# Heavy six-axis industrial robot arm, 3.5 m reach

## Who it is for
We supply line builders, who fit the arm into their own cells to move heavy castings and panels between machines. Many stand it on a plinth or a machine frame and work below its feet.

## Targets
- Payload: 175 kg, with its centre 300 mm out from the tool flange.
- Reach: 3.5 m from the waist axis to the wrist centre, within 50 mm.
- In front, the wrist centre gets at least 1.5 m below the feet.
- The waist turns at least 160° each way.
- Speed: at least 80°/s on the three main axes and 100°/s on the wrist axes.
- Mass: 2,400 kg at most, for the cranes in our customers' halls.
- Behind the waist, whatever turns with it (the arm itself apart) stays within 1.1 m of its axis.

## Duty and surroundings
- Three shifts; the main axes average about 5 rpm over a cycle.
- Indoors, 5 to 45 °C, with dust and oil mist.

## Must fit
- Tools: ISO 9409-1-160 flange.
- Floor: customers' foundation plates, with M24 anchors on an 800 mm circle.
- Supply: a separate control cabinet on 400 V three-phase.
- Air, power and signals for the customer's tool, available on the upper arm.

## Safety and service
- ISO 10218-1. The arm stays where it is when power fails, and a trapped person can be freed with the cabinet dead.
- Motors are changed on site, and zero is found again there without a measuring lab.

## Business
- 400 a year.
- Works cost under €45,000, without the cabinet.

---

## What the load asks of each joint
Stretched level, the load's centre lies 500 mm beyond the wrist centre. Its 175 kg (1,717 N) then bring:
- 1,717 × 3.38 m = 5.8 kN m at the shoulder
- 1,717 × 2.10 m = 3.6 kN m at the elbow
- 1,717 × 0.50 m = 858 N m at the wrist

The arm's own weight adds some 10 kN m at the shoulder, an estimate still to be weighed.

## Design decisions

1. **The shoulder stands 600 mm ahead of the waist, so the arm can hang past its own base.** At a lean of 160° the lower arm crosses foot level 600 + 630 tan 20° = 829 mm ahead. Its near side is about 210 mm closer, at 620, and the base ends at 412. With an offset of 300 the arm would strike the base.

2. **The links are 1,280 and 1,592 mm long.** The forearm runs 200 above the elbow, so it counts as 1,604. Reach is 600 + 1,280 + 1,604 = 3,484 mm.

3. **Springs carry the arm.** A larger drive alone would have to hold about 16 kN m at full stretch, and the shoulder reducer bears 9.7 at 5 rpm. A counterweight giving the same help at a 0.8 m lever would weigh 1.2 t, half the mass limit. A spring cylinder pulls on a crank of 150 mm on the lower arm. With the arm level it gives 65 kN × 148 mm = 9.6 kN m.

4. **The cylinder holds two packs of three nested springs, end to end.** Force runs from 44 to 82 kN over a stroke of 292 mm, at up to 715 MPa. In one row the core spring would be eight mean diameters long and would buckle. Two packs, with a guide sliding on the rod between them, halve that. Nesting also keeps the tail short.

5. **The shoulder reducer gets taper roller main bearings.** The cylinder pulls 376 mm beside their middle: 82 kN × 0.376 m = 31 kN m. The nearer row sees 82 × 436/119 = 300 kN.

6. **One large motor serves all three main axes.** It holds 35 N m and runs to 4,000 rpm. At 15 rpm on the joint that allows a shoulder ratio of 265. One size means one spare and a better price. Efficiency is taken as 85%, and each drive is limited to what its gearing bears.

| Axis | Ratio | Needs, held | Gives, held / peak | Speed |
|---|---|---|---|---|
| 1 waist | 191 | no weight | 4.9 / 12.3 kN m | 100°/s |
| 2 shoulder | 265 | 7.1 kN m (estimate) | 7.9 / 17.5 kN m | 90°/s |
| 3 elbow | 241 | 6.0 kN m (estimate) | 6.8 / 12.3 kN m | 90°/s |
| 4 roll | 43 | 858 N m + own weight | 878 / 1,960 N m | 150°/s |
| 5 bend | 172 | 858 N m + own weight | 784 / 1,960 N m | 120°/s |
| 6 turn | 101 | none with the load on its axis | 687 / 1,960 N m | 190°/s |

7. **Axis 4 runs on spur gears, the others on cycloidal reducers.** The wrist's leads have to pass through the middle of the forearm, where a coaxial motor would stand. Two spur stages put the motor beside a hollow shaft with a 70 mm bore. Eccentric sleeves set the play of the last mesh from outside, with the case shut.

8. **The links are hollow castings in ductile iron.** The lower arm's side walls are 14 mm. Aluminium would need 14 × 169/70 = 34 mm for the same stiffness and save under a tenth of the mass, for dearer metal. The covers of the gear case, the wrist and the cable duct are aluminium.

9. **The forearm is three pieces: shaft, extender and wrist.** The shaft, whose bearing seats have to be turned and ground, is then 986 mm long instead of 1,436. Sixteen M12 screws, a pilot and a dowel make each joint.

10. **The harness goes through the joints.** Eleven leads rise in a 68 mm tube through the hollow waist reducer. Four end in the frame, and four from the measuring board there take their places. The bundle then sweeps along a slot in the lower arm's hub and leaves on the elbow axis. Clips on both sides of axes 1 to 4 keep movement out of the connectors; the short leads across axis 5 have none yet, and need one on the fork and one on the tilt housing.

11. **The waist stop swings.** A fixed stop would cost part of the turn. A pin that leans 19° either way lets the lug come round to 180° from both sides. Polyurethane dampers end the travel of axes 2, 3 and 5.

12. **Every motor has a spring-closed brake.** Six buttons on the frame open them one axis at a time. They take a standing 24 V, or a battery plugged into the base when the cabinet is dead.

## Making 400 a year
- **Main castings, fourteen in iron:** sand cast, because patterns pay at this volume and cores give closed boxes. They need 1.3° of draft and, on most machined faces, 4 mm of stock.
- **Light covers and motor caps:** sand cast aluminium with a milled joint face.
- **Lids, brackets, tabs:** laser cut from 2.66 and 4.76 mm sheet, so they need no tools.
- **Pins, bushes, sleeves, tube:** turned; the pivot pins, the step sleeves, the seal's track and the balancer's tube are also ground.
- **Gears:** 16MnCr5, hobbed, case hardened and ground.
- **Springs:** hot coiled, shot peened and preset.
- **Bought:** motors with brake and resolver, five reducers, bearings, seals, connectors, dampers.

## Assembly and service
1. Screw the waist reducer's case to the turning ring and its output to the base, then fit the frame on the ring. Push the cable tube in from above.
2. Fit the shoulder reducer, the lower arm, the cover and motor 2.
3. Build the upper arm on a bench and set its roll mesh; mount it, then the extender and the wrist.
4. Close the balancer in a press. A jack on its cap holds the rod out until the eye is pinned.
5. Draw in the harness, fit boards and lids, fill with oil, set zero.

Each motor comes off with four screws and one plug; motor 5 lies under the wrist's cable cover. The axis has to be propped first, because its brake leaves with the motor; on axes 2 and 3 the oil has to be drained too. On axis 2 a prop isn't enough: with the lower arm level, the forearm hanging and no load, the arm's weight brings only about 10 − (6.0 − 3.6) = 7.6 kN m against the springs' 9.6, and it swings up. So a lock holds the lower arm to the frame both ways. Load and tool come off, the arm leans back 37°, and an M20 × 90 screw of class 12.9 from the service kit goes through the lug of the forward damper into the frame's wall, hand-tight, before the motor is touched. There the springs bring 49 kN × 103 mm = 5.0 kN m, the weight on the lower arm takes off 7.6 sin 37° = 4.6, and the level forearm adds 2.4. The screw stands 267 mm from the axis and sees 2.8 / 0.267 = 10.5 kN. Even if the lug bears on it 33 mm from the wall, that bends it with about 720 MPa, and it yields at 1,080. If motor 2 is dead, its brake is opened with the arm held between two hoists that can pay out, one ahead and one behind. With the forearm level they need about 2.8 / 1.28 = 2.2 kN at the elbow to bring it there.

Each axis has a pair of reamed holes for a setting gauge. The waist also has a pointer and a tab, to find its zero by eye first.

## Check against the brief
- **Payload 175 kg at 300 mm: missed at the wrist for continuous holding.** The tilting parts add some 28 N m, an estimate, to the load's 858. That makes 886, against 784 on axis 5 and 878 on axis 4. Both are far within their 1,960 peak, but a load held level all the time must sit no more than about 240 mm out. Axis 5 needs a reducer rated above 886 N m, which makes the wrist heavier. Axis 4 does hold the load: friction, which the table takes off, helps a motor that only holds, and this one needs at most 886 / 43 = 20.6 of its 24 N m. Shoulder and elbow hold by estimate, to be tested with the heavier wrist.
- **Reach: met,** 3,484 mm, 16 short of the nominal figure.
- **Below the feet: met,** 630 − 1,280 cos 20° − 1,604 = −2,177 mm.
- **Waist: met,** 180° each way.
- **Speed: met,** at least 90°/s on the main axes and 120°/s on the wrist axes. With full load at full stretch the shoulder then takes 7.1 kN m × 1.57 rad/s / 0.85 = 13 kW from a 7 kW motor, and the elbow in the same way 11 kW, so only for short moves.
- **Mass: to be tested.** The design aims at 2,175 kg, but the arm has still to be weighed.
- **Tail: met,** about 960 mm, at the screws of the balancer's lid.
- **Duty: to be tested.** At a mean 15 rpm the shoulder and elbow reducers are rated only 7.0 and 4.9 kN m, below what full load needs. At the brief's 5 rpm they bear 9.7 and 6.8, against an estimated 7.1 and 6.0. Such ratings usually stand for 6,000 hours, about a year of three shifts, so their life has to be worked out from a real cycle's loads, and the springs' fatigue life from its strokes.
- **Dust, oil mist, temperature: to be tested.** Joints have O-rings, lip seals or sealant; the boards sit behind gaskets with a membrane vent.
- **Tool flange, floor circle, 400 V: met,** with eleven M12 threads on 160 mm, 30 mm holes for M24 on 800 mm, and 400 V motors. The foundation plate also needs guide sleeves round two of its anchors, which take the waist's torque. The brief names none, so the buyers have still to say whether their plates can take them.
- **Tool services: met,** on a bracket under the elbow, with an air coupling, a power and a signal connector.
- **ISO 10218-1, and holding the arm when power fails: to be tested.** Every motor has a brake, but its holding torque is still to be agreed with the supplier. The stops of axes 1 to 3 must catch the full load at full speed and reach; whether the pin and the dampers can has to be worked out. Axes 4 and 6 have no hard stops, so the cabinet has to limit their turn.
- **Freeing a person with the cabinet dead: met,** by the release buttons, with a 24 V battery at hand. The arm has to be slung first, because an open brake lets it move under its own weight. Before axis 2 is opened it has to be held down as well, against the springs, with a hoist that can pay out: a fixed tie could keep the person trapped.
- **Motor change on site: met** by the screws and plugs above, on axis 2 with the lock screw in place.
- **Zero on site: met** by the gauge holes. The waist has its pair in the base and the turning ring, because its pointer is read by eye to about half a degree, which is 30 mm at full reach. In the holes, 0.1 mm of play 214 mm from the axis comes to 0.1 × 3,484 / 214 = 1.6 mm there.
- **Works cost: not costed.** It has to be added up from suppliers' prices and set against the €45,000 before release. Sand castings, one motor size for three axes, springs instead of a larger drive, and laser-cut sheet serve it.

Trade-offs, of which only the gears' play is settled:
- The reducer's supplier has to confirm the taper rollers' rating and life under the cylinder's pull, or the unit needs larger ones.
- Axis 4's spur gears keep about 1.7 arcmin of play.
- The leads twist through ±300° at axis 4, and their life needs a test before the robot is released.

## Weak wrist
The model that follows doesn't have the larger reducer for axis 5 yet. That holds up release, because the brief asks for the full load. Still to be worked out are the reducer's size, the fork and the tilt housing that have to take it, and what its weight then asks of axes 2 to 5.

design.py (build123d, millimetres) builds the pieces and their assembly, and ends with product, the parts list, where each made piece names the folder of its shop programs. Its other words: bodies: what moves as one, the first standing still; joins: how the copies of a body hold; joints: a tree, each at 0 in the pose drawn; stops: copies that meet at the end of a range; loops: pins that close a linkage; couples: gears, screws, belts and cables; followers: pushed along until they touch; springs: their two ends; cables: drawn only; order: each copy with the way it comes from, and how far; show: about six seconds of the product at work; stands: false if it is held, hung or bolted down; mounted: what a wall, door or bench holds; pushed: stays until it is moved on; yearly: how many are made in a year; spec: the ratings, loads, sizes and flows of such a product; turn: leaves its place by turning; drives: what moves each axis; tools: tool points with their payload. Part 1 of 5:

FILE: design.py
"""Six-axis industrial robot with a spring balancer: 3.5 m reach, shoulder set far forward."""
import math
from bisect import bisect
from collections import defaultdict, namedtuple
from functools import cache
from itertools import accumulate

from build123d import *


UP, DOWN, NEAR, FAR, FRONT, REAR = (0, 0, 1), (0, 0, -1), (0, -1, 0), (0, 1, 0), (-1, 0, 0), (1, 0, 0)
ORIGIN = (0, 0, 0)

# ---------------------------------------------------------------- axes and pose
SHOULDER_X, SHOULDER_Z = -600, 630
LOWER_ARM, ELBOW_RISE, FOREARM, DISC_FACE = 1280, 200, 1592, 200
LEAN, DIP, ROLL, BEND = 37, 4, 42, 15  # lower arm back, forearm down, gear cheek from upright, disc from straight
SHOULDER_RANGE, ELBOW_RANGE = (-40, 160), (-180, 70)  # from the lower arm upright, and the forearm square to it
BEND_RANGE = 120  # either way from straight

# ---------------------------------------------------------------- shop sizes
DRAFT, STOCK = 1.3, 4  # of sand castings
SHEET, PLATE = 2.66, 4.76
GASKET, SQUEEZED = 1.5, 1.2  # sheet rubber, free and under its lid
BEND_K = 0.38
TIGHT, PRESS, SLIP, PILOT = 0.02, 0.08, 0.06, 0.14  # on the diameter: bearings and dowels, bushes, small and large pilots
GROUND_FIT = 0.06  # of the forearm's bearings, on ground seats
GROOVE_DEEP, GROOVE_WIDE = 2.4, 4.15  # for O-rings of 3, squeezed by a fifth
BACKLASH, KEY_PLAY = 0.1, 0.06  # of gears; on each flank of a bought shaft's key
EDGE_BREAK, CAST_BEVEL = 0.5, 1.5  # machined, and what facing leaves of a cast bevel; other edges and hole mouths are deburred by hand
PITCH = {3: 0.5, 4: 0.7, 5: 0.8, 6: 1, 8: 1.25, 10: 1.5, 12: 1.75, 16: 2, 20: 2.5}
CLEAR = {3: 3.4, 4: 4.5, 5: 5.5, 6: 6.6, 8: 9, 10: 11, 12: 13.5, 16: 17.5, 20: 22}
HEAD = {3: 5.5, 4: 7, 5: 8.5, 6: 10, 8: 13, 10: 16, 12: 18, 16: 24, 20: 30}
FINE = 1.5  # pitch of oil plugs and connectors

# ---------------------------------------------------------------- drives
# Servo motors: flange face on z = 0, body above. neck and tip: where the keyed shaft end begins and ends; bored: it is a bore, for a pinion's shank.
Motor = namedtuple("Motor", "width corner length flange flange_t spigot circle screw shaft neck tip bearing kg bored", defaults=(False,))
LARGE = Motor(180, 42, 218, 180, 20, 130, 215, 10, 24, 32, 58, (35, 72, 17), 26)
MEDIUM = Motor(130, 26, 258, 138, 12, 80, 165, 8, 20, 4, 42, (35, 72, 17), 14, True)
SMALL = Motor(100, 24, 190, 100, 10, 70, 120, 6, 14, 20, 42, (20, 42, 12), 7)
# Diameters of rotor and stator. Held without end, the large motor's 35 N m load its air gap with 16 kPa
ROTOR_D, STATOR_D = {LARGE: 118, MEDIUM: 65, SMALL: 50}, {LARGE: 168, MEDIUM: 108, SMALL: 78}
CAP_H, CAP_WALL = 20, 5
MOTOR_PLUG_T, MOTOR_PLUG_L, MOTOR_PLUG_SCREWS, GLAND_PITCH = 8, 20, [(0, -15.5), (0, 15.5)], 22
KEYS = {14: (5, 2.3), 20: (6, 2.8), 24: (8, 3.3), 35: (10, 3.3), 110: (28, 6.4), 130: (12, 3.3)}  # shaft: key width, depth in the hub

# Cycloidal reducers: output face on z = 0, input above
Reducer = namedtuple("Reducer", "out_d case_d flange_d length flange_from flange_to case_circle case_n case_m out_circle out_n out_m grip in_d in_to bore ratio kg")
WAIST_UNIT = Reducer(400, 456, 520, 150, 65, 85, 490, 24, 12, 330, 16, 16, 130, 150, 227, 96, 27, 118)
SHOULDER_UNIT = Reducer(310, 353, 395, 170, 65, 105, 374, 32, 12, 250, 18, 16, 150, 50, 191, 0, 265, 102)
ELBOW_UNIT = Reducer(250, 284, 325, 130, 45, 85, 305, 16, 12, 200, 12, 16, 0, 50, 263, 0, 241, 57)
BEND_UNIT = Reducer(140, 160, 190, 70, 52, 66, 175, 12, 8, 104, 12, 10, 56, 30, 95, 0, 41, 9.3)
TURN_UNIT = Reducer(140, 160, 190, 70, 52, 66, 175, 12, 8, 76, 10, 10, 0, 30, 70, 0, 101, 9.3)
SUN_W = 10
ANVIL_BORE = 144  # in the waist reducer's output: a tube goes in here and backs the input while its wheel is pressed on
# N m that each bears for its rated life at a mean 15 rpm, and for starting and stopping: the sizes of the RV-500C, RV-700N, RV-500N and RV-80N
UNIT_TORQUE = {WAIST_UNIT: (4900, 12250), SHOULDER_UNIT: (7000, 17500), ELBOW_UNIT: (4900, 12250), BEND_UNIT: (784, 1960), TURN_UNIT: (784, 1960)}
SLOW_TORQUE = {SHOULDER_UNIT: 9700, ELBOW_UNIT: 6800}  # for the same life at a mean 5 rpm, the duty of the two axes that carry the arm
ROLL_TORQUE = (980, 1960)  # of axis 4's spur gears; at the peak the step shaft's teeth see 460 MPa at the root and 1280 on the flank
ROLLER_SEAT = {SHOULDER_UNIT: 284}  # the balancer's pull overhangs this unit, so its main bearings have taper rollers, on seats of this size
CASE_RINGS = {WAIST_UNIT: 105, SHOULDER_UNIT: 45, ELBOW_UNIT: 105}  # where the O-ring lies on each large case's pilot

# Spur gears, all
Gear = namedtuple("Gear", "module teeth width bore")
WAIST_PINION, WAIST_WHEEL = Gear(2.5, 26, 26, 24), Gear(2.5, 184, 24, 130)
WRIST_PINION = Gear(1.5, 20, 22, 14)
SHANK_PINION, ROLL_STEP_WHEEL = Gear(1.5, 17, 22, 0), Gear(1.5, 111, 20, 35)
ROLL_PINION, ROLL_WHEEL = Gear(2.5, 17, 43, 0), Gear(2.5, 112, 40, 110)
BEND_IDLER, BEND_WHEEL = Gear(1.5, 66, 18, 40), Gear(1.5, 84, 18, 20)
ROLL_MESH_SET, MOTOR_MESH_SET = 0.22, 0.12  # axis 4 runs so much under its nominal centres: 0.04 and 0.11 of play, 1.7 arcmin at the forearm


def centres(a, b):
    return a.module * (a.teeth + b.teeth) / 2


def polar(r, angle, centre=(0, 0)):
    return (centre[0] + r * math.cos(math.radians(angle)), centre[1] + r * math.sin(math.radians(angle)))


def circle_of(n, d, centre=(0, 0), first=None):
    """n places on a bolt circle, by default astride the first axis."""
    return [polar(d / 2, (180 / n if first is None else first) + 360 * k / n, centre) for k in range(n)]


def rect(u0, u1, v0, v1, r=0):
    """Outlines are corners (u, v, radius); one corner alone is a circle."""
    return [(u0, v0, r), (u1, v0, r), (u1, v1, r), (u0, v1, r)]


def both_sides(half):
    return [(u, -v, *r) for u, v, *r in half] + [tuple(p) for p in half[::-1] if p[1]]


def swung(corners, angle, centre=(0, 0)):
    """An outline turned about its origin, and set down at a centre."""
    return [(*polar(math.hypot(u, v), math.degrees(math.atan2(v, u)) + angle, centre), r) for u, v, r in corners]


def on(axis, level, spots):
    """Points of a plane square to that axis, in space."""
    k = "xyz".index(axis)
    return [(*p[:k], level, *p[k:2]) for p in spots]


# ---------------------------------------------------------------- base
BASE_HALF, FOOT_H, BOX_H, NECK_TOP, BASE_WALL, SKIRT_GAP = 400, 84, 212, 205, 20, 2
BASE_PLAN = both_sides([(-412, 250, 230), (-220, BASE_HALF, 120), (760, BASE_HALF, 20)])
STOP_BLOCK_H = 118
BASE_SIDE = [(-450, -20, 0), (633, -20, 0), (718, BOX_H, 20), (428, BOX_H, 30), (354, FOOT_H, 25), (130, FOOT_H, 16), (108, STOP_BLOCK_H, 16),
             (-108, STOP_BLOCK_H, 16), (-130, FOOT_H, 16), (-450, FOOT_H, 0)]
FLOOR_CIRCLE, FLOOR_HOLE, FLOOR_SEAT = 800, 30, 80
FOOT = [(146, 394, 0), (146, 340, 25), (222, 300, 200), (318, 203, 25), (358, 240, 25), (255, 345, 200), (212, 372, 20), (212, 394, 0)]
FEET = [[(sx * x, sy * y, r) for x, y, r in FOOT] for sx in (1, -1) for sy in (1, -1)]
FLOOR_BOLTS = [polar(FLOOR_CIRCLE / 2, side + way * a) for side in (0, 180) for way in (1, -1) for a in (37.5, 54, 63)]
STUDS, STUD_M, STUD_L = [FLOOR_BOLTS[k] for k in (1, 4, 6, 9)], 24, 150  # the anchors, class 8.8, as far as they stand out of the foundation
GUIDE_SLEEVES, GUIDE_SLEEVE = STUDS[::2], (25, 35, 0, 16)  # they locate the base and take the waist's torque, 15 kN each at its peak
SKIRT_RELIEFS, SKIRT_HOLES = [(-135, 140), (263, 338)], [(22, 57), (0, 20)]
STRAP_SEAT, STRAP_SEAT_D = (600, 3.5 - BASE_HALF, 73), 16  # the spot face under the earth strap's screw
BULKHEAD_X, TUNNEL_H = 622, 140
BASE_LID = rect(446, 620, -382, 382, 10)
BASE_LID_SCREWS = [(x, y) for x in (457, 609) for y in (-368, -125, 125, 368)]
SOCKET_PLATE = rect(-255, 255, 28, 174, 8)
SOCKET_PLATE_SCREWS = [(y, z) for y in (-242, 0, 242) for z in (40, 162)]
SOCKETS, SOCKET_BODY, SOCKET_SCREWS = [(y, 122) for y in (-150, 0, 150)], (110, 34), [(u, v) for u in (-65, 65) for v in (-16, 16)]  # Han 24 B cut-out
EARTH_AT, AIR_INLET, RESCUE_INLET = (-75, 76), (-200, 76), (-135, 76)
STOP_T, STOP_Y, STOP_Z, STOP_LEAN, STOP_HALF, STOP_PIVOT = 19.05, -366, 48, 19, 44, 20
STOP_PIN = [(v, u, r) for u, v, r in both_sides([(-30, STOP_HALF, 35), (110, STOP_HALF, 200), (228, 25, 25), (256, 56, 6), (282, 56, 4)])]
STOP_PLATE_T, STOP_PLATE_SCREWS = 6.35, [(-90, 0), (90, 0)]
WAIST_DRAIN, DRAIN_WELL = (0, 210, 190), 122
POINTER_AT, POINTER_SCREWS = (255, -128), [(16, -11), (16, 11)]
TUNNEL_VENT = (315, -131, TUNNEL_H + 6)
RATING_PLATE_AT, RATING_PLATE_SCREWS = (412, 55, BOX_H), [(0, -38), (0, 38)]
TUNNEL_CLIP = (340, -34, TUNNEL_H - BASE_WALL)

# ---------------------------------------------------------------- waist and frame
RING_BOTTOM, DECK_BOTTOM, DECK_TOP, DECK_SEAT, GEAR_ROOF = NECK_TOP + WAIST_UNIT.flange_to, 405, 458, 438, 436
RING_R, RIB_R, RIBS, RING_PILOT, RIB_HOLE_Z = 268, 292, 24, 480, 322
RIB_PITCH, DECK_ANGLES, DECK_BOSS_END = 360 // RIBS, (330, 311, 293, 247, *range(180, 0, -15)), 360
DECK_SCREWS = [polar(270, a) for a in DECK_ANGLES]
BEAM_SCREW = DECK_SCREWS[-4]  # stands under the beam between the ears
DECK_DOWELS = [polar(270, a) for a in (7.5, 187.5)]
DECK_EDGE, FRAME_PARTING = -385, -140
EAR_FILLET, BEAM_FILLET = 20, 10  # round the foot of the far ear, which stands free under half the balancer's pull
DECK_FAR, DECK_TIP = 485, 506  # the deck's far edge, and its outline before it is cut back through the ear's fillet
DECK_BLEND = [(-310, -59, 70), (-420, -70, 15)]  # its front edge sweeps into the wall
DECK_PLAN = [(-190, DECK_EDGE, 25), (195, DECK_EDGE, 25), (320, -330, 70), (340, FRAME_PARTING, 40), (325, 170, 80), (222, DECK_TIP, 30), (50, DECK_TIP, 30),
             (-190, 290, 150), (-305, 110, 150), *DECK_BLEND, (-312, FRAME_PARTING - 12, 25), (-230, -212, 40)]
MOTOR_1 = (0, -centres(WAIST_PINION, WAIST_WHEEL), 464)
WALL_FAR, WALL_NEAR, BOX_NEAR, SHOULDER_FACE, BOARD_SEAT, RIM_NEAR, WALL_TOP = -65, -158, -212, -218, -224, -226, 785
WALL = [(-858, 372, 255), (-540, 372, 200), (-450, 408, 150), (197, 408, 20), (197, WALL_TOP, 30), (-190, WALL_TOP, 700), (-560, 922, 200), (-858, 895, 235)]
WALL_BOX = [(-600, 412, 20), (-138, 412, 20), (-138, WALL_TOP, 20), (-250, 806, 200), (-520, 895, 100), (-600, 895, 20)]
WALL_RIM = [(-650, 868, 9), (-535, 878, 180), (-225, 772, 400), (-125, 765, 8), (-125, 784, 8), (-215, 792, 400), (-555, 917, 200), (-650, 909, 9)]
LIFT_EYE = [(-842, 700, 20), (-620, 800, 20), (-620, 918, 20), (-828, 920, 48)]
LIFT_HOLES = [(-778, 870, 32), (-672, 893, 11)]
LIFT_RIB = [(-764, 814, 3), (-698, 858, 4), (-700, 882, 6), (-732, 914, 6), (-744, 902, 6), (-722, 878, 6)]
RIM_KNOBS = [polar(r, a, (SHOULDER_X, SHOULDER_Z)) for r, a in ((271, 70), (250, 143), (250, 234))]
GAUGE_COVER_AT, GAUGE_COVER_SCREWS = (80, -120), [(-22, 0), (22, 0)]
DECK_BUSHES, DECK_PLUG_Z = (-95, 95), 422
FORK_PADS, FORK_PAD_HOLES = (-120, 120), (628, 675, 722)
BOARD_ROOM = [(-445, 430, 6), (-300, 430, 15), (-260, 456, 15), (-154, 456, 15), (-154, 768, 15), (-240, 780, 100), (-455, 850, 6), (-295, 630, 250)]
BOARD_WINDOW = rect(-330, -166, 480, 722, 12)
Window = namedtuple("Window", "w h r wall")  # a cored opening with a grommet in it
OVAL, OVAL_AT = Window(50, 90, 24, 14), (-103, WALL_NEAR, 537)
REAR_EXIT, REAR_EXIT_AT = Window(52, 80, 22, 17), (197, -112, 530)
ENTRY, ENTRY_AT = Window(40, 80, 10, 14), (-154, -112, 665)  # in the wall that shuts the boards off from the harness's room
ENTRY_HOLES = {"measuring": (-8, 27, 9), "signal 3": (8, 27, 7), "signal 5": (-8, 9, 6), "signal 4": (8, 9, 7),
               "signal 6": (8, -9, 6), "brakes": (-8, -9, 7), "signal 1": (8, -27, 7), "signal 2": (-8, -27, 7)}  # toward the lid, up, diameter
BOARD_LID = [(-378, 428, 6), (-256, 428, 6), (-244, 464, 6), (-146, 464, 6), (-146, 744, 6), (-362, 744, 6), (-328, 630, 275), (-378, 488, 20)]
BOARD_LID_SCREWS = [(-346, 733), (-250, 733), (-156, 733), (-156, 630), (-156, 473), (-270, 440), (-366, 440)]
BOARD_VENT = (-197, 647)
SHOULDER_OUT_Y, SHOULDER_BORE, COVER_R, COVER_CIRCLE, COVER_SEAT = -45, 416, 236, 444, 50
COVER_ANGLES = [22.5 * k - 49 for k in range(14)]
COVER_SCREWS = [polar(COVER_CIRCLE / 2, a) for a in COVER_ANGLES]
COVER_PLUGS, COVER_PLUG_SEAT = [polar(180, a) for a in (90, 148, 270)], 53
PIVOT_X, PIVOT_Z, BALANCER_Y, EAR_GAP, EAR_T, EAR_BOSS, PIVOT_D, JOURNAL_D = 332, 756, 235, 193, 52, 124, 56, 48
EAR = [(75, 420, 12), (197, 420, 12), (197, 610, 60), (PIVOT_X + 72, 700, 70), (PIVOT_X + 72, 828, 70), (300, 828, 12), (300, 862, 14), (190, 862, 30), (75, 760, 60)]
GUIDE_D, GUIDE_BORE, GUIDE_SEAT, FRAME_CLIP = 90, 68, 452, (203, -140, 735)
GUIDE_FOOT, SEAL_TRACK, GUIDE_BUSH = 157, (80, GUIDE_D, 0, 45), (GUIDE_D + 0.1, 95, 0, 30)
TRACK_NOSE = (84, 10)  # a taper of 17 degrees, from well inside the seal's free lip
GUIDE_PILOT, GUIDE_COLLAR, COLLAR_SEAT, GUIDE_SCREWS = 94, 104, GEAR_ROOF + 10, [(-58, 0), (0, 58)]
GUIDE_LEDGE, LEDGE_BORE = GUIDE_FOOT - 1, 76  # in the base: it seats the bush, and keeps the seal's track from creeping off the tube
RISER_CLIP, SLACK_CLIP, SLACK_WAY = (-34, WALL_FAR, 570), (-108, WALL_FAR, 744), (-0.8, 0, -0.6)

# ---------------------------------------------------------------- boards
BOARD_T, POST_H = 1.6, 20
BRAKE_BOARD, BRAKE_BOARD_AT = (84, 128), (-284, 548)
MEASURING_BOARD, MEASURING_BOARD_AT = (150, 96), (-248, 666)
BOARD_INSET = 6
BRAKE_PLUGS = [(-316, 508), (-316, 578), (-316, 542)]  # supply; brakes 1 to 3; brakes 4 to 6
CABINET_PLUG, BATTERY_PLUG, LINK_PLUGS = (-199, 707), (-179, 666), [(-317, 655), (-317, 677)]
RESOLVER_PLUGS = [(-204, 625), (-234, 625), (-229, 707), (-259, 707), (-289, 707), (-264, 625)]  # motors 1 to 6
BUTTON_X, BUTTON_PITCH, BUTTON_BODY = -274, 18, (13, 12, 17)
BUTTONS = [(BUTTON_X, BRAKE_BOARD_AT[1] + BUTTON_PITCH * (2.5 - k)) for k in range(6)]
BUTTON_PINS, BUTTON_PIN_HOLE = [(4.7, 2.4), (0, 2.4), (4.7, -2.4), (0, -2.4), (-4.7, 2.4), (-4.7, -2.4)], 1.85  # pressed, a button closes 1-2 and 3-4
GUARD, GUARD_T = rect(BUTTON_X - 23, BUTTON_X + 23, 476, 620, 22), 8
GUARD_SCREWS = [(BUTTON_X, 486), (BUTTON_X, 610)]
GUARD_BAR, GUARD_BAR_SCREWS = rect(-321, -305, 496, 594, 4), [(-313, 506), (-313, 584)]
HATCH, HATCH_WINDOW = rect(-238, -158, 480, 616, 6), rect(-222, -174, 500, 596, 6)
HATCH_SCREWS = [(x, z) for x in (-224, -172) for z in (489, 607)]
BATTERY_AT, BATTERY_DEPTH, BATTERY_SCREWS = (-198, 548), 66, [(0, -38), (0, 38)]

# ---------------------------------------------------------------- lower arm: z along it, from the shoulder axis
ARM_PARTING, ARM_NEAR, ARM_HUB_FAR, ARM_TOP_NEAR, ARM_TOP_FAR, ARM_WALL = 185, -58, 202, 168, 330, 14
ARM_RAMP = (390, 860)
ARM_PLAN = [(-195, -200, 190), (200, -200, 190), (200, 110, 120), (-10, 255, 70), (160, 720, 1200), (194, LOWER_ARM + 192, 180),
            (-202, LOWER_ARM + 192, 180), (-158, 900, 1500), (-245, 230, 600)]
ARM_SIDE = [(ARM_NEAR, -260, 0), (ARM_HUB_FAR, -260, 0), (ARM_HUB_FAR, 380, 400), (ARM_TOP_FAR, 900, 500), (ARM_TOP_FAR, 1520, 0),
            (ARM_TOP_NEAR, 1520, 0), (ARM_TOP_NEAR, ARM_RAMP[1], 250), (ARM_NEAR, ARM_RAMP[0], 150)]
ARM_SLOPE = (ARM_TOP_NEAR - ARM_NEAR) / (ARM_RAMP[1] - ARM_RAMP[0])
ARM_BOSSES = [(x, y, z) for x in (-113, 35) for y, z in ((-12, 514), (60, 663))]
ARM_WINDOW = Plane((-39, ARM_NEAR + ARM_SLOPE * (586 - ARM_RAMP[0]), 586), x_dir=REAR, z_dir=(0, -1, ARM_SLOPE))
HAND_HOLE, OUTLET, ELBOW_EXIT = Window(80, 80, 40, 20), Window(54, 54, 27, 19), Window(70, 70, 35, SHEET)
ARM_OUTLET = (-70, 1062)
HUB_SLOT, HUB_SLOT_Y, HUB_SLOT_W = (-130, -10), 62, 64  # the harness sweeps along it between these angles
HUB_ROOM = [(-145, -168, 160), (168, -168, 160), (168, 200, 20), (-245, 200, 20)]  # inside the hub's doubled wall
HUB_FLOOR, HUB_ROOF, HUB_FILLET = 2, ARM_HUB_FAR - ARM_WALL - 6, 12
HUB_RAMP = (150, 330)  # the flange for the shoulder's screws runs out up the arm between these heights
HUB_CLIP, HUB_CLIP_ANGLE = (-49, HUB_ROOF, 35), sum(HUB_SLOT) / 2 + 180
DAMPER_D, DAMPER_H = 40, 25
FORWARD_DAMPER, BACK_DAMPER = (-255, -33, 60), (26, -33, 284)  # between the arm and the wall
LOCK_AT, LOCK_LEAN = (-247, 100), -37  # at this lean a screw M20 x 90 goes through the forward damper's lug into the wall, and holds the arm while motor 2 is off
ELBOW_DAMPER_X, ELBOW_DAMPER_Y, ELBOW_DAMPER_R = 30, 144, 186  # one on each side of a lug under the elbow
ELBOW_STOP_L, ELBOW_STOP_IN, ELBOW_STOP_WEB = 64, 30, 24  # the arm housing's stops: length, set of the back end, and the web that ties each to the reducer's seat
ARM_LUG = [(-190, 243, 12), (-118, 283, 200), (-38, 301, 12), (-38, 351, 12), (-130, 332, 200), (-215, 282, 12)]
ELBOW_OUT_Y, ELBOW_FLOOR, ELBOW_LID_D, ELBOW_LID_SCREWS = 200, 235, 310, circle_of(6, 288)
CRANK_R, CRANK_ANGLE, CRANK_D, CRANK_DEPTH = 150, 8, 50, 62  # the balancer's pin on the hub
CRANK = polar(CRANK_R, CRANK_ANGLE)
ROD_WAY_AT, ROD_WAY = (-100, ARM_HUB_FAR - 3, -130), (250, 160)  # the hub is faced where the piston rod passes over it

# ---------------------------------------------------------------- balancer: z along it, rearward from its pivots
NOSE, NOSE_WALL, BAND_END, TUBE_FROM, TUBE_TO, TUBE_D, TUBE_BORE, TUBE_THREAD = -525, 22, 168, 150, 466, 350, 324, 344
CAP_FROM, CAP_TO, CAP_END_WALL, LOBE_R, LOBE_HALF = 440, 512, 20, 204, 46
CAP_PARTING = CAP_FROM + CAST_BEVEL
CAP_LID_SCREWS = [polar(190, lobe + a) for lobe in range(0, 360, 90) for a in (-10, 0, 10)]
JACK_SCREWS = circle_of(4, 120)
SHELL_LUG_Z, TUBE_LUG_Z, LUG_EYE_R, LUG_HOLE, LUG_T = -210, 255, 192, 14, 19.05  # slung at 45 degrees, each of the two lugs carries 3 kN
SPRING_FROM = NOSE + NOSE_WALL
ROD_D, ROD_L, ROD_THREAD, EYE_L, EYE_W, PISTON_HUB, PISTON_T = 63.5, 920, 36, 256, 50, 65, 22
EYE_R, EYE_RING, EYE_GROOVE = 72, (90, 3), (93.5, 3.15)  # the eye's outside; the bearing's retaining ring and its groove to DIN 472
Coil = namedtuple("Coil", "wire outer coils free step")  # step: how far each of its two seats stands out
# Two like packs stand end to end, with a guide between them that slides on the rod. No spring is longer than 4 mean diameters, so none can buckle (5.2).
# Hot coiled, quenched, tempered and preset, bars of these sizes bear about 780 MPa without a set (EN 13906-1).
# Nested, of alternate hands: 44 kN at rest and 82 kN drawn right out, where each sees 715 MPa and stands 50 clear of solid
OUTER_SPRING, INNER_SPRING, CORE_SPRING = Coil(34, 300, 6, 665, 0), Coil(26, 224, 7.5, 620, 8), Coil(20, 162, 10, 570, 16)
SPRING_GUIDE_T, SPRING_GUIDE_L = 12, 100
SPRINGS = {"Outer spring": OUTER_SPRING, "Inner spring": INNER_SPRING, "Core spring": CORE_SPRING}

# ---------------------------------------------------------------- arm housing: x rearward along the forearm, from the elbow axis
BARREL_R, BARREL_FRONT, CASE_FRONT, CASE_FLOOR, CASE_JOINT, CASE_REAR, SHAFT_REAR = 124, -236, 192, 236, 300, 328, 345
CASE = [(-298, 80, 30), (-110, 42, 80), (70, 42, 70), (157, 103, 90), (157, 285, 100), (62, 408, 70), (-62, 408, 60), (-298, 262, 45)]
CASE_ROOM = [(-274, 108, 25), (-130, 88, 60), (-60, 53, 90), (58, 53, 100), (146, 135, 110), (146, 268, 110), (52, 380, 60), (-58, 380, 50), (-274, 252, 40)]
CASE_SCREWS = [(-283, 97), (-130, 64), (110, 86), (120, 316), (46, 392), (-56, 392), (-136, 349), (-285, 245)]
CASE_DOWELS = [(-210, 80), (0, 394)]
CHEEK = [(-196, 170, 20), (-216, -78, 40), (-168, -158, 40), (-60, -172, 200), (105, -168, 120), (205, 0, 100), (290, 60, 20), (290, 170, 20)]
CHEEK_ROOM = [(-180, 80, 20), (-196, -72, 30), (-156, -140, 30), (92, -150, 100), (178, 5, 40), (178, 80, 20)]
MOTOR_3_Y, ELBOW_FACE = -95, ELBOW_OUT_Y - ELBOW_UNIT.flange_to
MOTOR_4 = (196, -220, 158)
FRONT_BEARING, FRONT_BEARING_X, REAR_BEARING, REAR_BEARING_X = (160, 220, 38), -177, (130, 180, 32), 172  # 32932 and 32926
STEP_BEARING, IDLER_BEARING, BEND_BEARING, EYE_BEARING = (25, 52, 15), (17, 40, 12), (90, 125, 18), (50, 90, 23)
STEP_SLEEVE_D, STEP_SLEEVE_L, STEP_SLEEVE_FLOOR, STEP_THROW, STEP_FLOAT = 66, 19, 5, 0.3, 0.4  # eccentric sleeves set the roll mesh; the shaft's end float
SPINDLE_FLATS, SLEEVE_FLATS, SPINDLE_M, SPINDLE_SEAT, REAR_SEAL_X = 12.7, 12.9, 8, 336, 339
CASE_LUG, CASE_BOSS = (212, -126, 378), (206, -268, 42)  # tapped, for equipment
TOP_LUGS, TOP_LUG_Z, SIDE_PAD_Y = (-195, -55, 130), 346, -134
PLUG_BRACKET_X, PLUG_BRACKET_SCREWS, PLUG_HOLES = -40, [(-48, -122), (62, -122)], [(-50, -198), (-78, -232), (-50, -266)]
RAIL_Z, RAIL_SCREWS, RAIL_CLIP = 282, [(20, -145), (20, -70)], (-22, -190)
HOLDER_X, HOLDER_Y, HOLDER_SCREWS, HOLDER_CLIP_Z = 224, -302, (96, 116), 12
CHEEK_BOSSES, ELBOW_DRAIN = [(-122, -78, -116), (87, -78, -116)], (-14, MOTOR_3_Y, -114)
SYNC_PLATE_AT = (-222, -BARREL_R, ELBOW_RISE)
BARREL_CLIP_R, BARREL_CLIP_ANGLE, CASE_DRAIN = 118, 55, (CASE_REAR - 1, -62, 76)
LINER_X, LINER_D, LINER_L, LINER_T, LINER_SCREWS = SHAFT_REAR - 1, 176, 70, 3, circle_of(3, 160, first=90)


def step_axis():
    """Where the step shaft stands, in mesh with both motor 4 and the roll wheel."""
    dy, dz = MOTOR_4[1], MOTOR_4[2] - ELBOW_RISE
    far, a, b = math.hypot(dy, dz), centres(ROLL_PINION, ROLL_WHEEL) - ROLL_MESH_SET, centres(SHANK_PINION, ROLL_STEP_WHEEL) - MOTOR_MESH_SET
    return polar(a, math.degrees(math.atan2(dz, dy) - math.acos((a * a + far * far - b * b) / (2 * a * far))), (0, ELBOW_RISE))


STEP_AXIS, STEP_WHEEL_X, ROLL_WHEEL_X = step_axis(), 239, 261
STEP_SHOULDERS = (STEP_WHEEL_X - 1, ROLL_WHEEL_X + ROLL_WHEEL.width + 3)  # that its two bearings lie against
STEP_ENDS = (STEP_SHOULDERS[0] - STEP_BEARING[2], STEP_SHOULDERS[1] + STEP_BEARING[2])
SLEEVE_SEATS = (STEP_ENDS[0] - STEP_SLEEVE_FLOOR, STEP_ENDS[1] + STEP_FLOAT + STEP_SLEEVE_FLOOR)  # in the housing and in the cover
THROW_ANGLE = math.degrees(math.atan2(STEP_AXIS[1] - ELBOW_RISE, STEP_AXIS[0])) + 90  # at mid-setting the throw lies square to the line of centres
SLEEVE_AXIS = polar(-STEP_THROW, THROW_ANGLE, STEP_AXIS)

# ---------------------------------------------------------------- forearm: z along it, forward from the elbow; +x is the gear cheek's side
SHAFT_FRONT, EXTENDER, FLANGE_D, FLANGE_T, FLANGE_PILOT = 636, 450, 232, 20, 180
FLANGE_R = 105  # of the screws and the dowel
FLANGE_SCREWS = [polar(FLANGE_R, a) for a in range(-135, 136, 18)]
FLANGE_HOLES = [polar(1, 180 + a) for a in (-33, 33)]  # ways of the threads in the rim, for cable straps
SHAFT_RIB_X, SHAFT_RIB = -106, rect(-24, 24, 246, 586, 10)
SHAFT_RIB_HOLES, SHAFT_SYNC_AT = [(SHAFT_RIB_X, y, z) for y in (-13, 13) for z in (480, 566)], (SHAFT_RIB_X, 0, 262)  # for equipment; the second sync plate
DUCT_X, DUCT_FROM, DUCT_TO, DUCT_HALF, DUCT_SLOT = -104, 2, EXTENDER - 2, 40, (76, 376)
DUCT_ROOM = rect(-16, 16, DUCT_FROM + 12, DUCT_SLOT[1] + 14, 12)
DUCT_SCREWS = [(y, z) for y in (-31, 31) for z in (DUCT_FROM + 14, EXTENDER / 2, DUCT_TO - 8)]
CLIP_POST_AT, CLIP_POST_L = (66, 0, 300), 55  # reached through the duct's slot

# ---------------------------------------------------------------- wrist: x rearward from its centre, z along axis 5 toward the gear cheek
WRIST_L, GAP_HALF, GAP_END, GEAR_FACE, CABLE_FACE, LID_H = FOREARM - SHAFT_FRONT - EXTENDER, 102, 190, 148, -140, 36
WRIST_ROWS = [(180, 121, -136, 144, 7), (220, 121, -136, 144, 6.6), (260, 120, -136, 144, 6), (300, 119, -136, 144, 5.2), (340, 118, -136, 144, 4.3),
              (380, 117, -133, 140, 3.3), (420, 116, -124, 126, 2.4), (460, 114, -114, 114, 2), (500, 110, -108, 108, 2)]  # x, half height, two sides, fullness
GEAR_CHEEK = both_sides([(-130, 115, 113), (225, 115, 160), (340, 48, 55)])
CABLE_CHEEK = both_sides([(-130, 115, 113), (80, 115, 300), (345, 86, 120), (425, 44, 40)])
GEAR_ROOM, CABLE_ROOM = both_sides([(-104, 92, 90), (215, 92, 120), (312, 34, 35)]), both_sides([(-98, 86, 84), (80, 84, 200), (350, 56, 30)])
GEAR_LID_SCREWS = both_sides([(-118, 0), (-41, 101), (73, 104), (192, 103), (324, 0)])
CABLE_LID_SCREWS = both_sides([(-112, 0), (60, 98), (240, 80), (385, 32)])
IDLERS = [centres(BEND_WHEEL, BEND_IDLER) + k * centres(BEND_IDLER, BEND_IDLER) for k in (0, 1)]
MOTOR_5 = (IDLERS[1] + centres(BEND_IDLER, WRIST_PINION), 0, 130)
BEND_GEARS_Z, BEND_BEARING_Z, TILT_SIDE, TILT_HALF, TILT_ROOM = 151, -110, 74, 76, 59
TRUNNION_SCREWS, TRUNNION_BORE = circle_of(4, 68), 46
BEND_FLOAT = 1.5  # the reducer alone locates axis 5: the cable side's bearing slides in the fork
TURN_PLUGS = [((0, side, 0), (-88, side * 97, 0)) for side in (1, -1)]  # fill and drain of axis 6
DISC_DOWEL = (58, 0)  # clocks the disc on its reducer
WRIST_DAMPER_D, WRIST_DAMPER_H, WRIST_DAMPER_R = 30, 15, 142  # at each end of the range, one stands square against the barrel of axis 6's reducer
WRIST_DAMPERS = [((*polar(-1, side * (90 - BEND_RANGE)), 0),
                  (*polar(TURN_UNIT.case_d / 2 + WRIST_DAMPER_H, side * (90 - BEND_RANGE), polar(WRIST_DAMPER_R, side * (180 - BEND_RANGE))), 0)) for side in (1, -1)]
WRIST_CONNECTORS, WRIST_CONNECTOR, WRIST_CONNECTOR_SCREWS = [(172, y, -GAP_HALF - 16) for y in (-40, 40)], (70, 28, 22), [(-22, 0), (22, 0)]  # of motors 5 and 6
MOTOR_6_X, DISC_T = -78, 32
TURN_OUT_X = DISC_T - DISC_FACE
TILT_FACE = TURN_OUT_X + TURN_UNIT.flange_to
TOOL_CIRCLE, TOOL_RECESS, DISC_D = 160, 100, 200  # ISO 9409-1-160-11-M12


# ================================================================ features
# What is machined: `way` points out of the metal, toward the tool.
Bore = namedtuple("Bore", "way at d depth cored lead", defaults=(0, 0))  # at: the middle of its floor; cored: open as cast; lead: chamfer at the mouth
Flat = namedtuple("Flat", "way at w h depth r", defaults=(10,))  # a milled face or key seat
Groove = namedtuple("Groove", "way at d width bore")  # in a bore's wall; at: the middle of its lower flank; bore: a diameter that is clear
Holes = namedtuple("Holes", "way spots d depth kind pitch lead", defaults=("drill", 0, 0))  # spots: their mouths; drill, ream, sink or tap
Turn = namedtuple("Turn", "way points cast_d")  # a turned contour (d, z), and the diameter that is clear of the casting
Round = namedtuple("Round", "start outer inner chamfer", defaults=((), 0.6))  # a piece from bar: steps (d, up to z), outside and inside


def tapped(way, spots, d, depth, pitch=0):
    return Holes(way, spots, d, depth, "tap", pitch or PITCH[d])


def countersunk(holes):
    return holes._replace(lead=EDGE_BREAK)


def zero_hole(way, spot):
    """Each axis has one on each of its two links. The two pins of that axis's setting gauge go into both only at zero"""
    return Holes(way, [spot], 6, 9, "ream")


def sunk(way, seats, m, grip, above):
    """Clearance holes under counterbores, for cap screws that bear at `seats`."""
    return [Holes(way, [tuple(Vector(p) + Vector(way) * above) for p in seats], HEAD[m] + 2, above, "sink"), Holes(way, seats, CLEAR[m], grip + 2)]


def facing(way, at=ORIGIN, x=None):
    return Plane(at, x_dir=x or (FAR if abs(way[0]) == 1 else REAR if way[0] == 0 else UP), z_dir=way)


def outline(corners):
    """A face on Plane.XY from corners (u, v, radius)."""
    if len(corners) == 1:
        return Face(Wire.make_circle(corners[0][2], Plane((*corners[0][:2], 0))))
    turns, edges = [], []
    for before, (u, v, r), after in zip(corners[-1:] + corners[:-1], corners, corners[1:] + corners[:1]):
        p = Vector(u, v)
        a, b = (Vector(before[:2]) - p).normalized(), (Vector(after[:2]) - p).normalized()
        half = math.acos(a.dot(b)) / 2
        turns.append((p + a * (r / math.tan(half)), p + (a + b).normalized() * (r / math.sin(half) - r), p + b * (r / math.tan(half))))
    for (start, middle, end), following in zip(turns, turns[1:] + turns[:1]):
        if (start - end).length > 1e-6:
            edges.append(Edge.make_three_point_arc(start, middle, end))
        if (end - following[0]).length > 1e-6:
            edges.append(Edge.make_line(end, following[0]))
    face = Face(Wire(edges))
    return face if face.normal_at().Z > 0 else outline(corners[::-1])


def prism(corners, axis, start, end, edge=0, draft=DRAFT, inset=0):
    """An outline drawn along an axis from start to end, with draft and a rounded far edge."""
    way = on(axis, math.copysign(1, end - start), [(0, 0)])[0]
    plane = facing(way, on(axis, start, [(0, 0)])[0])
    face = outline([(*tuple(plane.to_local_coords(Vector(p)))[:2], c[2]) for p, c in zip(on(axis, start, corners), corners)])
    if inset:
        face = Face(face.outer_wire().offset_2d(-inset))
    solid = Solid.extrude(face, (0, 0, abs(end - start)))
    if draft:
        solid = solid.draft(solid.faces().sort_by(Axis.Z)[1:-1], Plane.XY, draft)
    if edge:
        solid = solid.fillet(edge, solid.faces().sort_by(Axis.Z)[-1].edges())
    return solid.moved(plane.location)


def pad(corners, axis, start, end, edge=0, draft=DRAFT, inset=0, mode=Mode.ADD):
    add(prism(corners, axis, start, end, edge, draft, inset), mode=mode)


def block(corners, axis, start, end, edge=0, inset=0, mode=Mode.ADD):
    """A pad without draft: cored, machined or bought."""
    pad(corners, axis, start, end, edge, 0, inset, mode)


def pocket(corners, axis, start, end, edge=0, draft=0):
    pad(corners, axis, start, end, edge, draft, mode=Mode.SUBTRACT)


def spun(points, plane=Plane.XY):
    """A solid of revolution about the plane's normal, from corners (d, z) or (d, z, radius)."""
    face = outline([(d / 2, z, r[0] if r else 0) for d, z, *r in points])
    return Solid.revolve(face.moved(Plane.XZ.location), 360, Axis.Z).moved(plane.location)


def turned(points, plane=Plane.XY, mode=Mode.ADD):
    add(spun(points, plane), mode=mode)


def sleeve(bore, d, start, end):
    return [(bore, start), (d, start), (d, end), (bore, end)]


def stepped(z, steps, inside=False, chamfer=0.6):
    """The contour (d, z) of steps (d, up to z), with a lead-in on each outer corner."""
    points, sign = [], 1 if inside else -1
    for k, (d, end) in enumerate(steps):
        drops = [(steps[j][0] - d) * sign if 0 <= j < len(steps) else 4 * chamfer for j in (k - 1, k + 1)]
        a, b = (min(chamfer, max(drop, 0) / 4) if d else 0 for drop in drops)
        points += [(d + 2 * sign * a, z)] + [(d, z + a)] * bool(a) + [(d, end - b)] * bool(b) + [(d + 2 * sign * b, end)]
        z = end
    return points


def contours(piece):
    inner = piece.inner or [(0, piece.outer[-1][1])]
    return stepped(piece.start, piece.outer, False, piece.chamfer), stepped(piece.start, inner, True, piece.chamfer)


def from_bar(piece):
    outer, inner = contours(piece)
    turned(outer + inner[::-1])


def drill_size(holes):
    """Diameter and full depth of the drill that goes first."""
    if holes.kind == "tap":
        return round(holes.d - holes.pitch + 0.01, 1), holes.depth + 2 * holes.pitch
    return (holes.d - 0.2, holes.depth + 1) if holes.kind == "ream" else (holes.d, holes.depth)


def removed(cut):
    """The solids that one machined feature takes away."""
    if isinstance(cut, Bore):
        mouth = [(cut.d, cut.depth - cut.lead)] * bool(cut.lead) + [(cut.d + 2 * cut.lead, cut.depth)]
        return [spun([(0, 0), (cut.d, 0), *mouth, (0, cut.depth)], facing(cut.way, cut.at))]
    if isinstance(cut, Flat):
        return [prism(rect(-cut.w / 2, cut.w / 2, -cut.h / 2, cut.h / 2, cut.r), "z", 0, cut.depth, draft=0).moved(facing(cut.way, cut.at).location)]
    if isinstance(cut, Groove):
        return [spun(sleeve(cut.bore, cut.d, 0, cut.width), facing(cut.way, cut.at))]
    if isinstance(cut, Turn):
        return [spun([*cut.points, (cut.cast_d, cut.points[-1][1]), (cut.cast_d, cut.points[0][1])])]
    d, depth = drill_size(cut)
    end = [(cut.d, -cut.depth), (d, -cut.depth), (d, -depth)] if cut.kind == "tap" else [(cut.d, -depth)]
    mouth = [(cut.d + 2 * cut.lead, 0)] + [(cut.d, -cut.lead)] * bool(cut.lead)
    hole = spun([(0, 0), *mouth, *end, (0, -depth - 0.3 * d * (cut.kind != "sink" and d <= 25))])
    return [hole.moved(facing(cut.way, p).location) for p in cut.spots]


def machine(cuts):
    for cut in cuts:
        add(removed(cut), mode=Mode.SUBTRACT, clean=False)


def casting(skin, room, cuts):
    """A casting with its stock, less its core, less what is machined."""
    with BuildPart() as piece:
        add(skin)
        if room:
            add(room, mode=Mode.SUBTRACT)
        machine(cuts)
    return piece.part


def bar_piece(steps, cuts=()):
    with BuildPart() as piece:
        from_bar(steps)
        machine(cuts)
    return piece.part


def blank(corners, *windows):
    """A flat blank: its outline less windows and holes."""
    with BuildSketch() as flat:
        add(outline(corners))
        add([outline(w) for w in windows], mode=Mode.SUBTRACT)
    return flat.sketch


def opening(window, u=0, v=0, more=0):
    return rect(u - window.w / 2 - more, u + window.w / 2 + more, v - window.h / 2 - more, v + window.h / 2 + more, window.r + more)


def drilled(spots, d):
    return [[(u, v, d / 2)] for u, v in spots]


def sheet_piece(flat, t, cuts=()):
    with BuildPart() as piece:
        extrude(flat, t, dir=UP)
        machine(cuts)
    return piece.part


def rim_of(part, way=UP):
    """The outline of the face that lies furthest that way."""
    return part.faces().sort_by(Axis(ORIGIN, way))[-1].outer_wire()


def with_broken_rim(part, way=UP):
    """For lids and covers that are too long for the tumbler."""
    with BuildPart() as piece:
        add(part)
        chamfer(rim_of(piece.part, way).edges(), EDGE_BREAK)
    return piece.part


def allowance(t):
    """Length of a square bend in the flat; its inner radius is one thickness."""
    return math.pi / 2 * t * (1 + BEND_K)


def on_flange(t, spot):
    """Where a point of the flat lies on the outside of the bent-up flange."""
    return (-2 * t, spot[1], 2 * t - spot[0] - allowance(t))


def bent_piece(flat, t, span, cuts=()):
    """Within span along y, the flat's -x side is bent up square, from x = 0 on."""
    flange = Solid.extrude(flat.face(), (0, 0, t)) & prism(rect(-500, -allowance(t), *span), "z", 0, t, draft=0)
    with BuildPart() as piece:
        extrude(flat, t, dir=UP)
        pocket(rect(-500, 0, *span), "z", 0, t)
        root = Face(Wire.make_polygon([(0, span[0], 0), (0, span[1], 0), (0, span[1], t), (0, span[0], t)]))
        hinge = Axis((0, 0, 2 * t), FAR)
        revolve(root, hinge, 90)
        add(flange.solid().translate((allowance(t), 0, 0)).rotate(hinge, 90))
        machine(cuts)
    return piece.part


def section(x, half, low, high, n):
    """A rounded section across x: n is 2 for an ellipse, 7 for nearly square. Both halves lean in from z = 0, for draft."""
    edges = []
    for top in (high, low):
        lean = math.tan(math.radians(DRAFT + 0.3)) * abs(top)
        turns = [k * math.pi / 400 for k in range(401)]
        rise = [abs(math.sin(t)) ** (2 / n) if 0 < k < 400 else 0 for k, t in enumerate(turns)]
        fine = [Vector(x, (half - lean * r) * math.copysign(abs(math.cos(t)) ** (2 / n), math.cos(t)), top * r) for t, r in zip(turns, rise)]
        run = [0, *accumulate((b - a).length for a, b in zip(fine, fine[1:]))]
        spots = [(bisect(run, s := run[-1] * k / 16) - 1, s) for k in range(1, 16)]
        points = [fine[0], *(fine[i] + (fine[i + 1] - fine[i]) * ((s - run[i]) / (run[i + 1] - run[i])) for i, s in spots), fine[-1]]
        ways = [Vector(0, -lean, way * top).normalized() * (run[-1] / 16) for way in (1, -1)]
        edges.append(Edge.make_spline(points, ways, parameters=list(range(17)), scale=False))
    return Wire(edges)


def case_screws(unit, centre=(0, 0)):
    return circle_of(unit.case_n, unit.case_circle, centre)


def output_screws(unit, centre=(0, 0)):
    return circle_of(unit.out_n, unit.out_circle, centre)


def motor_seat(motor, way, at, wall, stock=STOCK + 2):
    """Face, pilot bore and four threads for a motor's flange."""
    plane = facing(way, at)
    return [Flat(way, at, motor.flange + 5, motor.flange + 5, stock, 14), Bore(way, tuple(plane.offset(-wall).origin), motor.spigot, wall, motor.spigot - 2 * STOCK, 1),
            tapped(way, [tuple(plane.from_local_coords(p)) for p in circle_of(4, motor.circle)], motor.screw, 1.5 * motor.screw + 3)]


# ================================================================ base
@cache
def base_skin():
    with BuildPart() as skin:
        pad(BASE_PLAN, "z", SKIRT_GAP, BOX_H + 20)
        block(BASE_SIDE, "y", -450, 450, mode=Mode.INTERSECT)
        fillet([e for e in skin.edges(Select.NEW) if e.center().Z > 1], 12)
        turned([(0, 70), (690, 70), (680, FOOT_H + 2, 8), (510, 128, 80), (432, 136, 22), (424, NECK_TOP + STOCK, 6), (0, NECK_TOP + STOCK)], Plane.XY.rotated((0, 0, 10)))
        pad(rect(150, 470, -185, 185, 40), "z", 70, TUNNEL_H, 14, 12)  # cable tunnel
        pad(rect(355, 480, -75, 135, 30), "z", TUNNEL_H - 2, BOX_H, 8, 12)  # seat of the rating plate
        pad(rect(-372, -270, -50, 50, 16), "z", 70, 122, 6, 6)  # seat of the calibration tool
        pad([(*TUNNEL_VENT[:2], 22)], "z", TUNNEL_H - 2, TUNNEL_VENT[2], 3, 12)
        pocket([(0, 0, WAIST_UNIT.out_circle / 2 - 30)], "z", NECK_TOP + STOCK, NECK_TOP - 3, draft=20)
        for foot in FEET:
            block(foot, "z", SKIRT_GAP, -STOCK)
    return skin.part


def stop_slot(z):
    """Half the length of the stop pin's slot at a height: the pin lies flat against either end."""
    lean = math.radians(STOP_LEAN)
    return (STOP_HALF + (z - STOP_Z) * math.sin(lean)) / math.cos(lean)


@cache
def base_room():
    with BuildPart() as room:
        block(BASE_PLAN, "z", -10, FOOT_H - BASE_WALL, 8, BASE_WALL)
        pocket(rect(BULKHEAD_X - BASE_WALL, 800, -450, 450), "z", -10, BOX_H)
        block([(372, 0, 0), (BULKHEAD_X - BASE_WALL, 0, 0), (BULKHEAD_X - BASE_WALL, BOX_H - 18, 8), (440, BOX_H - 18, 15), (372, 76, 20)], "y", -376, 376)
        for foot in FEET:
            pocket(foot, "z", -10, FOOT_H)
        for spot in FLOOR_BOLTS:
            block([(*spot, FLOOR_HOLE / 2)], "z", -10, FOOT_H + 12)
        turned([(0, 0), (620, 0), (620, 72, 10), (490, 108, 40), (385, 114, 20), (380, 156, 10), (270, 156, 10), (260, 180, 10), (140, 180, 6), (130, GUIDE_LEDGE - 7, 4), (0, GUIDE_LEDGE - 7)], Plane.XY.rotated((0, 0, 10)))
        block(rect(100, 480, -150, 150, 20), "z", 0, TUNNEL_H - BASE_WALL, 10)
        block(rect(388, 470, -42, 102, 12), "z", 100, BOX_H - 19, 6)
        pocket(rect(-110, 110, -420, STOP_Y + 40, 15), "z", -10, STOP_BLOCK_H)
        root, mouth = stop_slot(FOOT_H), stop_slot(STOP_BLOCK_H)
        slot = both_sides([(-10, root), (FOOT_H, root), (STOP_BLOCK_H, mouth), (STOP_BLOCK_H + 10, mouth)])
        block([(x, z, 0) for z, x in slot], "y", STOP_Y - 10.4, STOP_Y + 10.4)
        block([(0, 0, LEDGE_BORE / 2)], "z", 100, NECK_TOP + 20)
        for side in (1, -1):
            for ends in SKIRT_RELIEFS:
                pad(rect(*ends, side * (BASE_HALF - 28), side * (BASE_HALF + 6), 6), "z", -10, SKIRT_GAP + 6, draft=10)
        block(rect(470, 596, -352, 352, 15), "z", 100, BOX_H + 10)  # opening under the lid
        block(rect(-228, 228, 54, 148, 12), "x", 580, 640)
        block(rect(BULKHEAD_X, 760, -366, 366, 12), "z", -10, 180)  # the sockets stand back under a guard bar
        block(rect(BULKHEAD_X, 658, -366, 366, 12), "z", 170, BOX_H + 10)
    return room.part


SKIRT_WAY = (0, *polar(1, 180 - DRAFT))


def on_skirt(x, z):
    return (x, (z - SKIRT_GAP) * math.tan(math.radians(DRAFT)) - BASE_HALF, z)

BASE_CUTS = [
    *[Flat(DOWN, (x, y, 0), 224, 204, STOCK + 1) for x in (-250, 250) for y in (-300, 300)],
    Bore(UP, (0, 0, NECK_TOP), WAIST_UNIT.out_d, STOCK, WAIST_UNIT.out_circle - 66, 1),
    Bore(UP, (0, 0, NECK_TOP - 17), 110, 14, LEDGE_BORE, 1),
    Bore(UP, (0, 0, GUIDE_LEDGE), GUIDE_BUSH[1], NECK_TOP - 17 - GUIDE_LEDGE, LEDGE_BORE, 1),
    *[Bore(DOWN, (*p, GUIDE_SLEEVE[3] + 2), GUIDE_SLEEVE[1] + SLIP, GUIDE_SLEEVE[3] + 2, FLOOR_HOLE, 1) for p in GUIDE_SLEEVES],
    tapped(UP, [TUNNEL_VENT], 16, 30, FINE),
    Holes(UP, [(*TUNNEL_CLIP[:2], TUNNEL_H)], 12, 8, "sink"),
    tapped(UP, [(*TUNNEL_CLIP[:2], TUNNEL_H - 8)], 6, 14),
    tapped(SKIRT_WAY, [on_skirt(*p) for p in SKIRT_HOLES], 6, 14),
    Bore(NEAR, STRAP_SEAT, STRAP_SEAT_D, 3),
    tapped(NEAR, [STRAP_SEAT], 6, 14),
    tapped(UP, on("z", NECK_TOP, output_screws(WAIST_UNIT)), 16, 33),
    Flat(UP, (0, WAIST_DRAIN[1] + 11, WAIST_DRAIN[2] - 14), 84, 22, 34),
    tapped(FAR, [WAIST_DRAIN], 16, 14, FINE),
    Holes(FAR, [WAIST_DRAIN], 10, WAIST_DRAIN[1] - DRAIN_WELL + 2),
    Holes(UP, [(0, DRAIN_WELL, NECK_TOP - 3)], 8, 12),
    Holes(UP, on("z", FLOOR_SEAT + 6, FLOOR_BOLTS), 53, 6, "sink"),
    tapped(UP, on("z", BOX_H, BASE_LID_SCREWS), 6, 12),
    tapped(UP, [(RATING_PLATE_AT[0] + u, RATING_PLATE_AT[1] + v, BOX_H) for u, v in RATING_PLATE_SCREWS], 4, 8),
    tapped(UP, [(x, STOP_Y + y, STOP_BLOCK_H) for x, y in STOP_PLATE_SCREWS] + [(-335, y, 122) for y in (-22, 22)], 8, 16),
    tapped(UP, [(POINTER_AT[0] + v, POINTER_AT[1] - u, TUNNEL_H) for u, v in POINTER_SCREWS], 6, 12),
    tapped(REAR, on("x", BULKHEAD_X, SOCKET_PLATE_SCREWS), 6, 12),
    Holes(NEAR, [(0, -BASE_HALF, STOP_Z)], STOP_PIVOT - TIGHT, 62, "ream"),
    zero_hole(FRONT, (-214, 0, 180)),
]


def make_base():
    return casting(base_skin(), base_room(), BASE_CUTS)


def base_lid_flat():
    return blank(BASE_LID, *drilled(BASE_LID_SCREWS, CLEAR[6]))


def make_base_lid():
    return with_broken_rim(sheet_piece(base_lid_flat(), SHEET))


def rating_plate_flat():
    return blank(rect(-26, 26, -46, 46, 3), *drilled(RATING_PLATE_SCREWS, CLEAR[4]))


def make_rating_plate():
    return sheet_piece(rating_plate_flat(), SHEET)


def socket_plate_flat():
    w, h = SOCKET_BODY[0] / 2 + 1, SOCKET_BODY[1] / 2 + 1
    return blank(SOCKET_PLATE, *drilled(SOCKET_PLATE_SCREWS, CLEAR[6]), *[rect(y - w, y + w, z - h, z + h, 2) for y, z in SOCKETS])


SOCKET_PLATE_CUTS = [tapped(UP, [(y + u, z + v, PLATE) for y, z in SOCKETS for u, v in SOCKET_SCREWS], 4, 8),
                     tapped(UP, [(*EARTH_AT, PLATE)], 6, 8), tapped(UP, [(*AIR_INLET, PLATE), (*RESCUE_INLET, PLATE)], 20, 9, FINE)]


def make_socket_plate():
    return with_broken_rim(sheet_piece(socket_plate_flat(), PLATE, SOCKET_PLATE_CUTS))


STOP_PIN_CUTS = [Holes(UP, [(0, 0, STOP_T)], STOP_PIVOT + 0.03, STOP_T + 3, "ream"), Holes(UP, [(0, 80, STOP_T)], 8, STOP_T + 1)]


def make_stop_pin():
    return sheet_piece(outline(STOP_PIN), STOP_T, STOP_PIN_CUTS)


def stop_plate_flat():
    end = stop_slot(STOP_BLOCK_H + STOP_PLATE_T) + 3  # the casting takes the blow, not this plate
    return blank(rect(-122, 122, -32, 32, 8), rect(-end, end, -13, 13, 2), *drilled(STOP_PLATE_SCREWS, CLEAR[8]))


def make_stop_plate():
    return sheet_piece(stop_plate_flat(), STOP_PLATE_T)


POINTER_SPAN = (-22, 22)


def pointer_flat():
    return blank(both_sides([(-112, 4, 2), (-24, POINTER_SPAN[1], 0), (26, POINTER_SPAN[1], 4)]), *drilled(POINTER_SCREWS, CLEAR[6]))


def make_pointer():
    return bent_piece(pointer_flat(), SHEET, POINTER_SPAN)


# ================================================================ waist
@cache
def waist_ring_skin():
    top, bottom = DECK_BOTTOM + STOCK, RING_BOTTOM - STOCK
    with BuildPart() as skin:
        turned([(WAIST_UNIT.case_d - 2 * STOCK, bottom), (2 * RING_R - 4, bottom), (2 * RING_R + 2, 385, 6), (2 * RIB_R - 10, 388, 4), (2 * RIB_R - 8, top),
                (460, top), (460, 396), (490, 380, 8), (490, 338, 8), (WAIST_UNIT.case_d - 2 * STOCK, 326)], Plane.XY.rotated((0, 0, 180 / RIBS)))
        with PolarLocations(0, RIBS):
            pad(rect(255, RIB_R + 1, -19, 19, 6), "z", top, RING_BOTTOM + 2, 2)
        for bay in (a // RIB_PITCH for a in DECK_ANGLES if a % RIB_PITCH):  # a boss under each deck screw that stands between two ribs
            pad(swung(rect(255, RIB_R - 7, -24, 24, 3), (bay + 0.5) * RIB_PITCH), "z", top, DECK_BOSS_END, 2)
        pad([(*MOTOR_1[:2], 52)], "z", top, 380, 6)  # closes the pinion's oil room
        pad(rect(-66, 66, 245, RIB_R + 2, 6), "z", top, RING_BOTTOM + 1, 2)  # seat of the stop lug
        pocket([(0, 0, 230.5)], "z", top, 370)
    return skin.part


STOP_LUG_SCREWS, STOP_LUG_DOWEL = [(x, z) for x in (-30, 30) for z in (310, 346)], (0, 328)
STOP_LUG_SEAT = RIB_R - 4
ZERO_TAB_ANGLE, ZERO_TAB_Z, ZERO_TAB_SCREWS = -30, 303, [(-7, 0), (7, 0)]
ZERO_TAB_SEAT = Plane((*polar(RIB_R + 1 - (DECK_BOTTOM + STOCK - ZERO_TAB_Z) * math.tan(math.radians(DRAFT)), ZERO_TAB_ANGLE), ZERO_TAB_Z),
                      x_dir=(*polar(1, ZERO_TAB_ANGLE + 90), 0), z_dir=(*polar(1, ZERO_TAB_ANGLE), -math.tan(math.radians(DRAFT))))
WAIST_RING_CUTS = [
    Bore(DOWN, (0, 0, RING_BOTTOM), 2 * RING_R + 4, STOCK + 1, 440),
    Bore(DOWN, (0, 0, 334), WAIST_UNIT.case_d, 334 - RING_BOTTOM, WAIST_UNIT.case_d - 2 * STOCK, 1),
    tapped(DOWN, on("z", RING_BOTTOM, case_screws(WAIST_UNIT)), 12, 23),
    Bore(UP, (0, 0, DECK_BOTTOM), 632, STOCK + 1, 452),
    Bore(UP, (0, 0, 384), RING_PILOT - 8, DECK_BOTTOM - 384, 460, 1),
    tapped(UP, on("z", DECK_BOTTOM, DECK_SCREWS), 16, 30),
    Holes(UP, on("z", DECK_BOTTOM, DECK_DOWELS), 10 - TIGHT, 12, "ream"),
    Flat(UP, (0, STOP_LUG_SEAT + 11, 344), 116, 22, 70),
    Flat(DOWN, (0, STOP_LUG_SEAT + 11, 346), 116, 22, 56),
    *[tapped((*polar(1, a), 0), [(*polar(RIB_R, a), RIB_HOLE_Z)], 12, 22) for a in range(0, 360, RIB_PITCH) if a != 90],  # for movable stops
    tapped(FAR, on("y", STOP_LUG_SEAT, STOP_LUG_SCREWS), 16, 27),
    Holes(FAR, on("y", STOP_LUG_SEAT, [STOP_LUG_DOWEL]), 20 - TIGHT, 20, "ream"),
    tapped(tuple(ZERO_TAB_SEAT.z_dir), [tuple(ZERO_TAB_SEAT.from_local_coords(p)) for p in ZERO_TAB_SCREWS], 5, 12),
    zero_hole(FRONT, (-RIB_R, 0, 345)),
]


def make_waist_ring():
    return casting(waist_ring_skin(), None, WAIST_RING_CUTS)
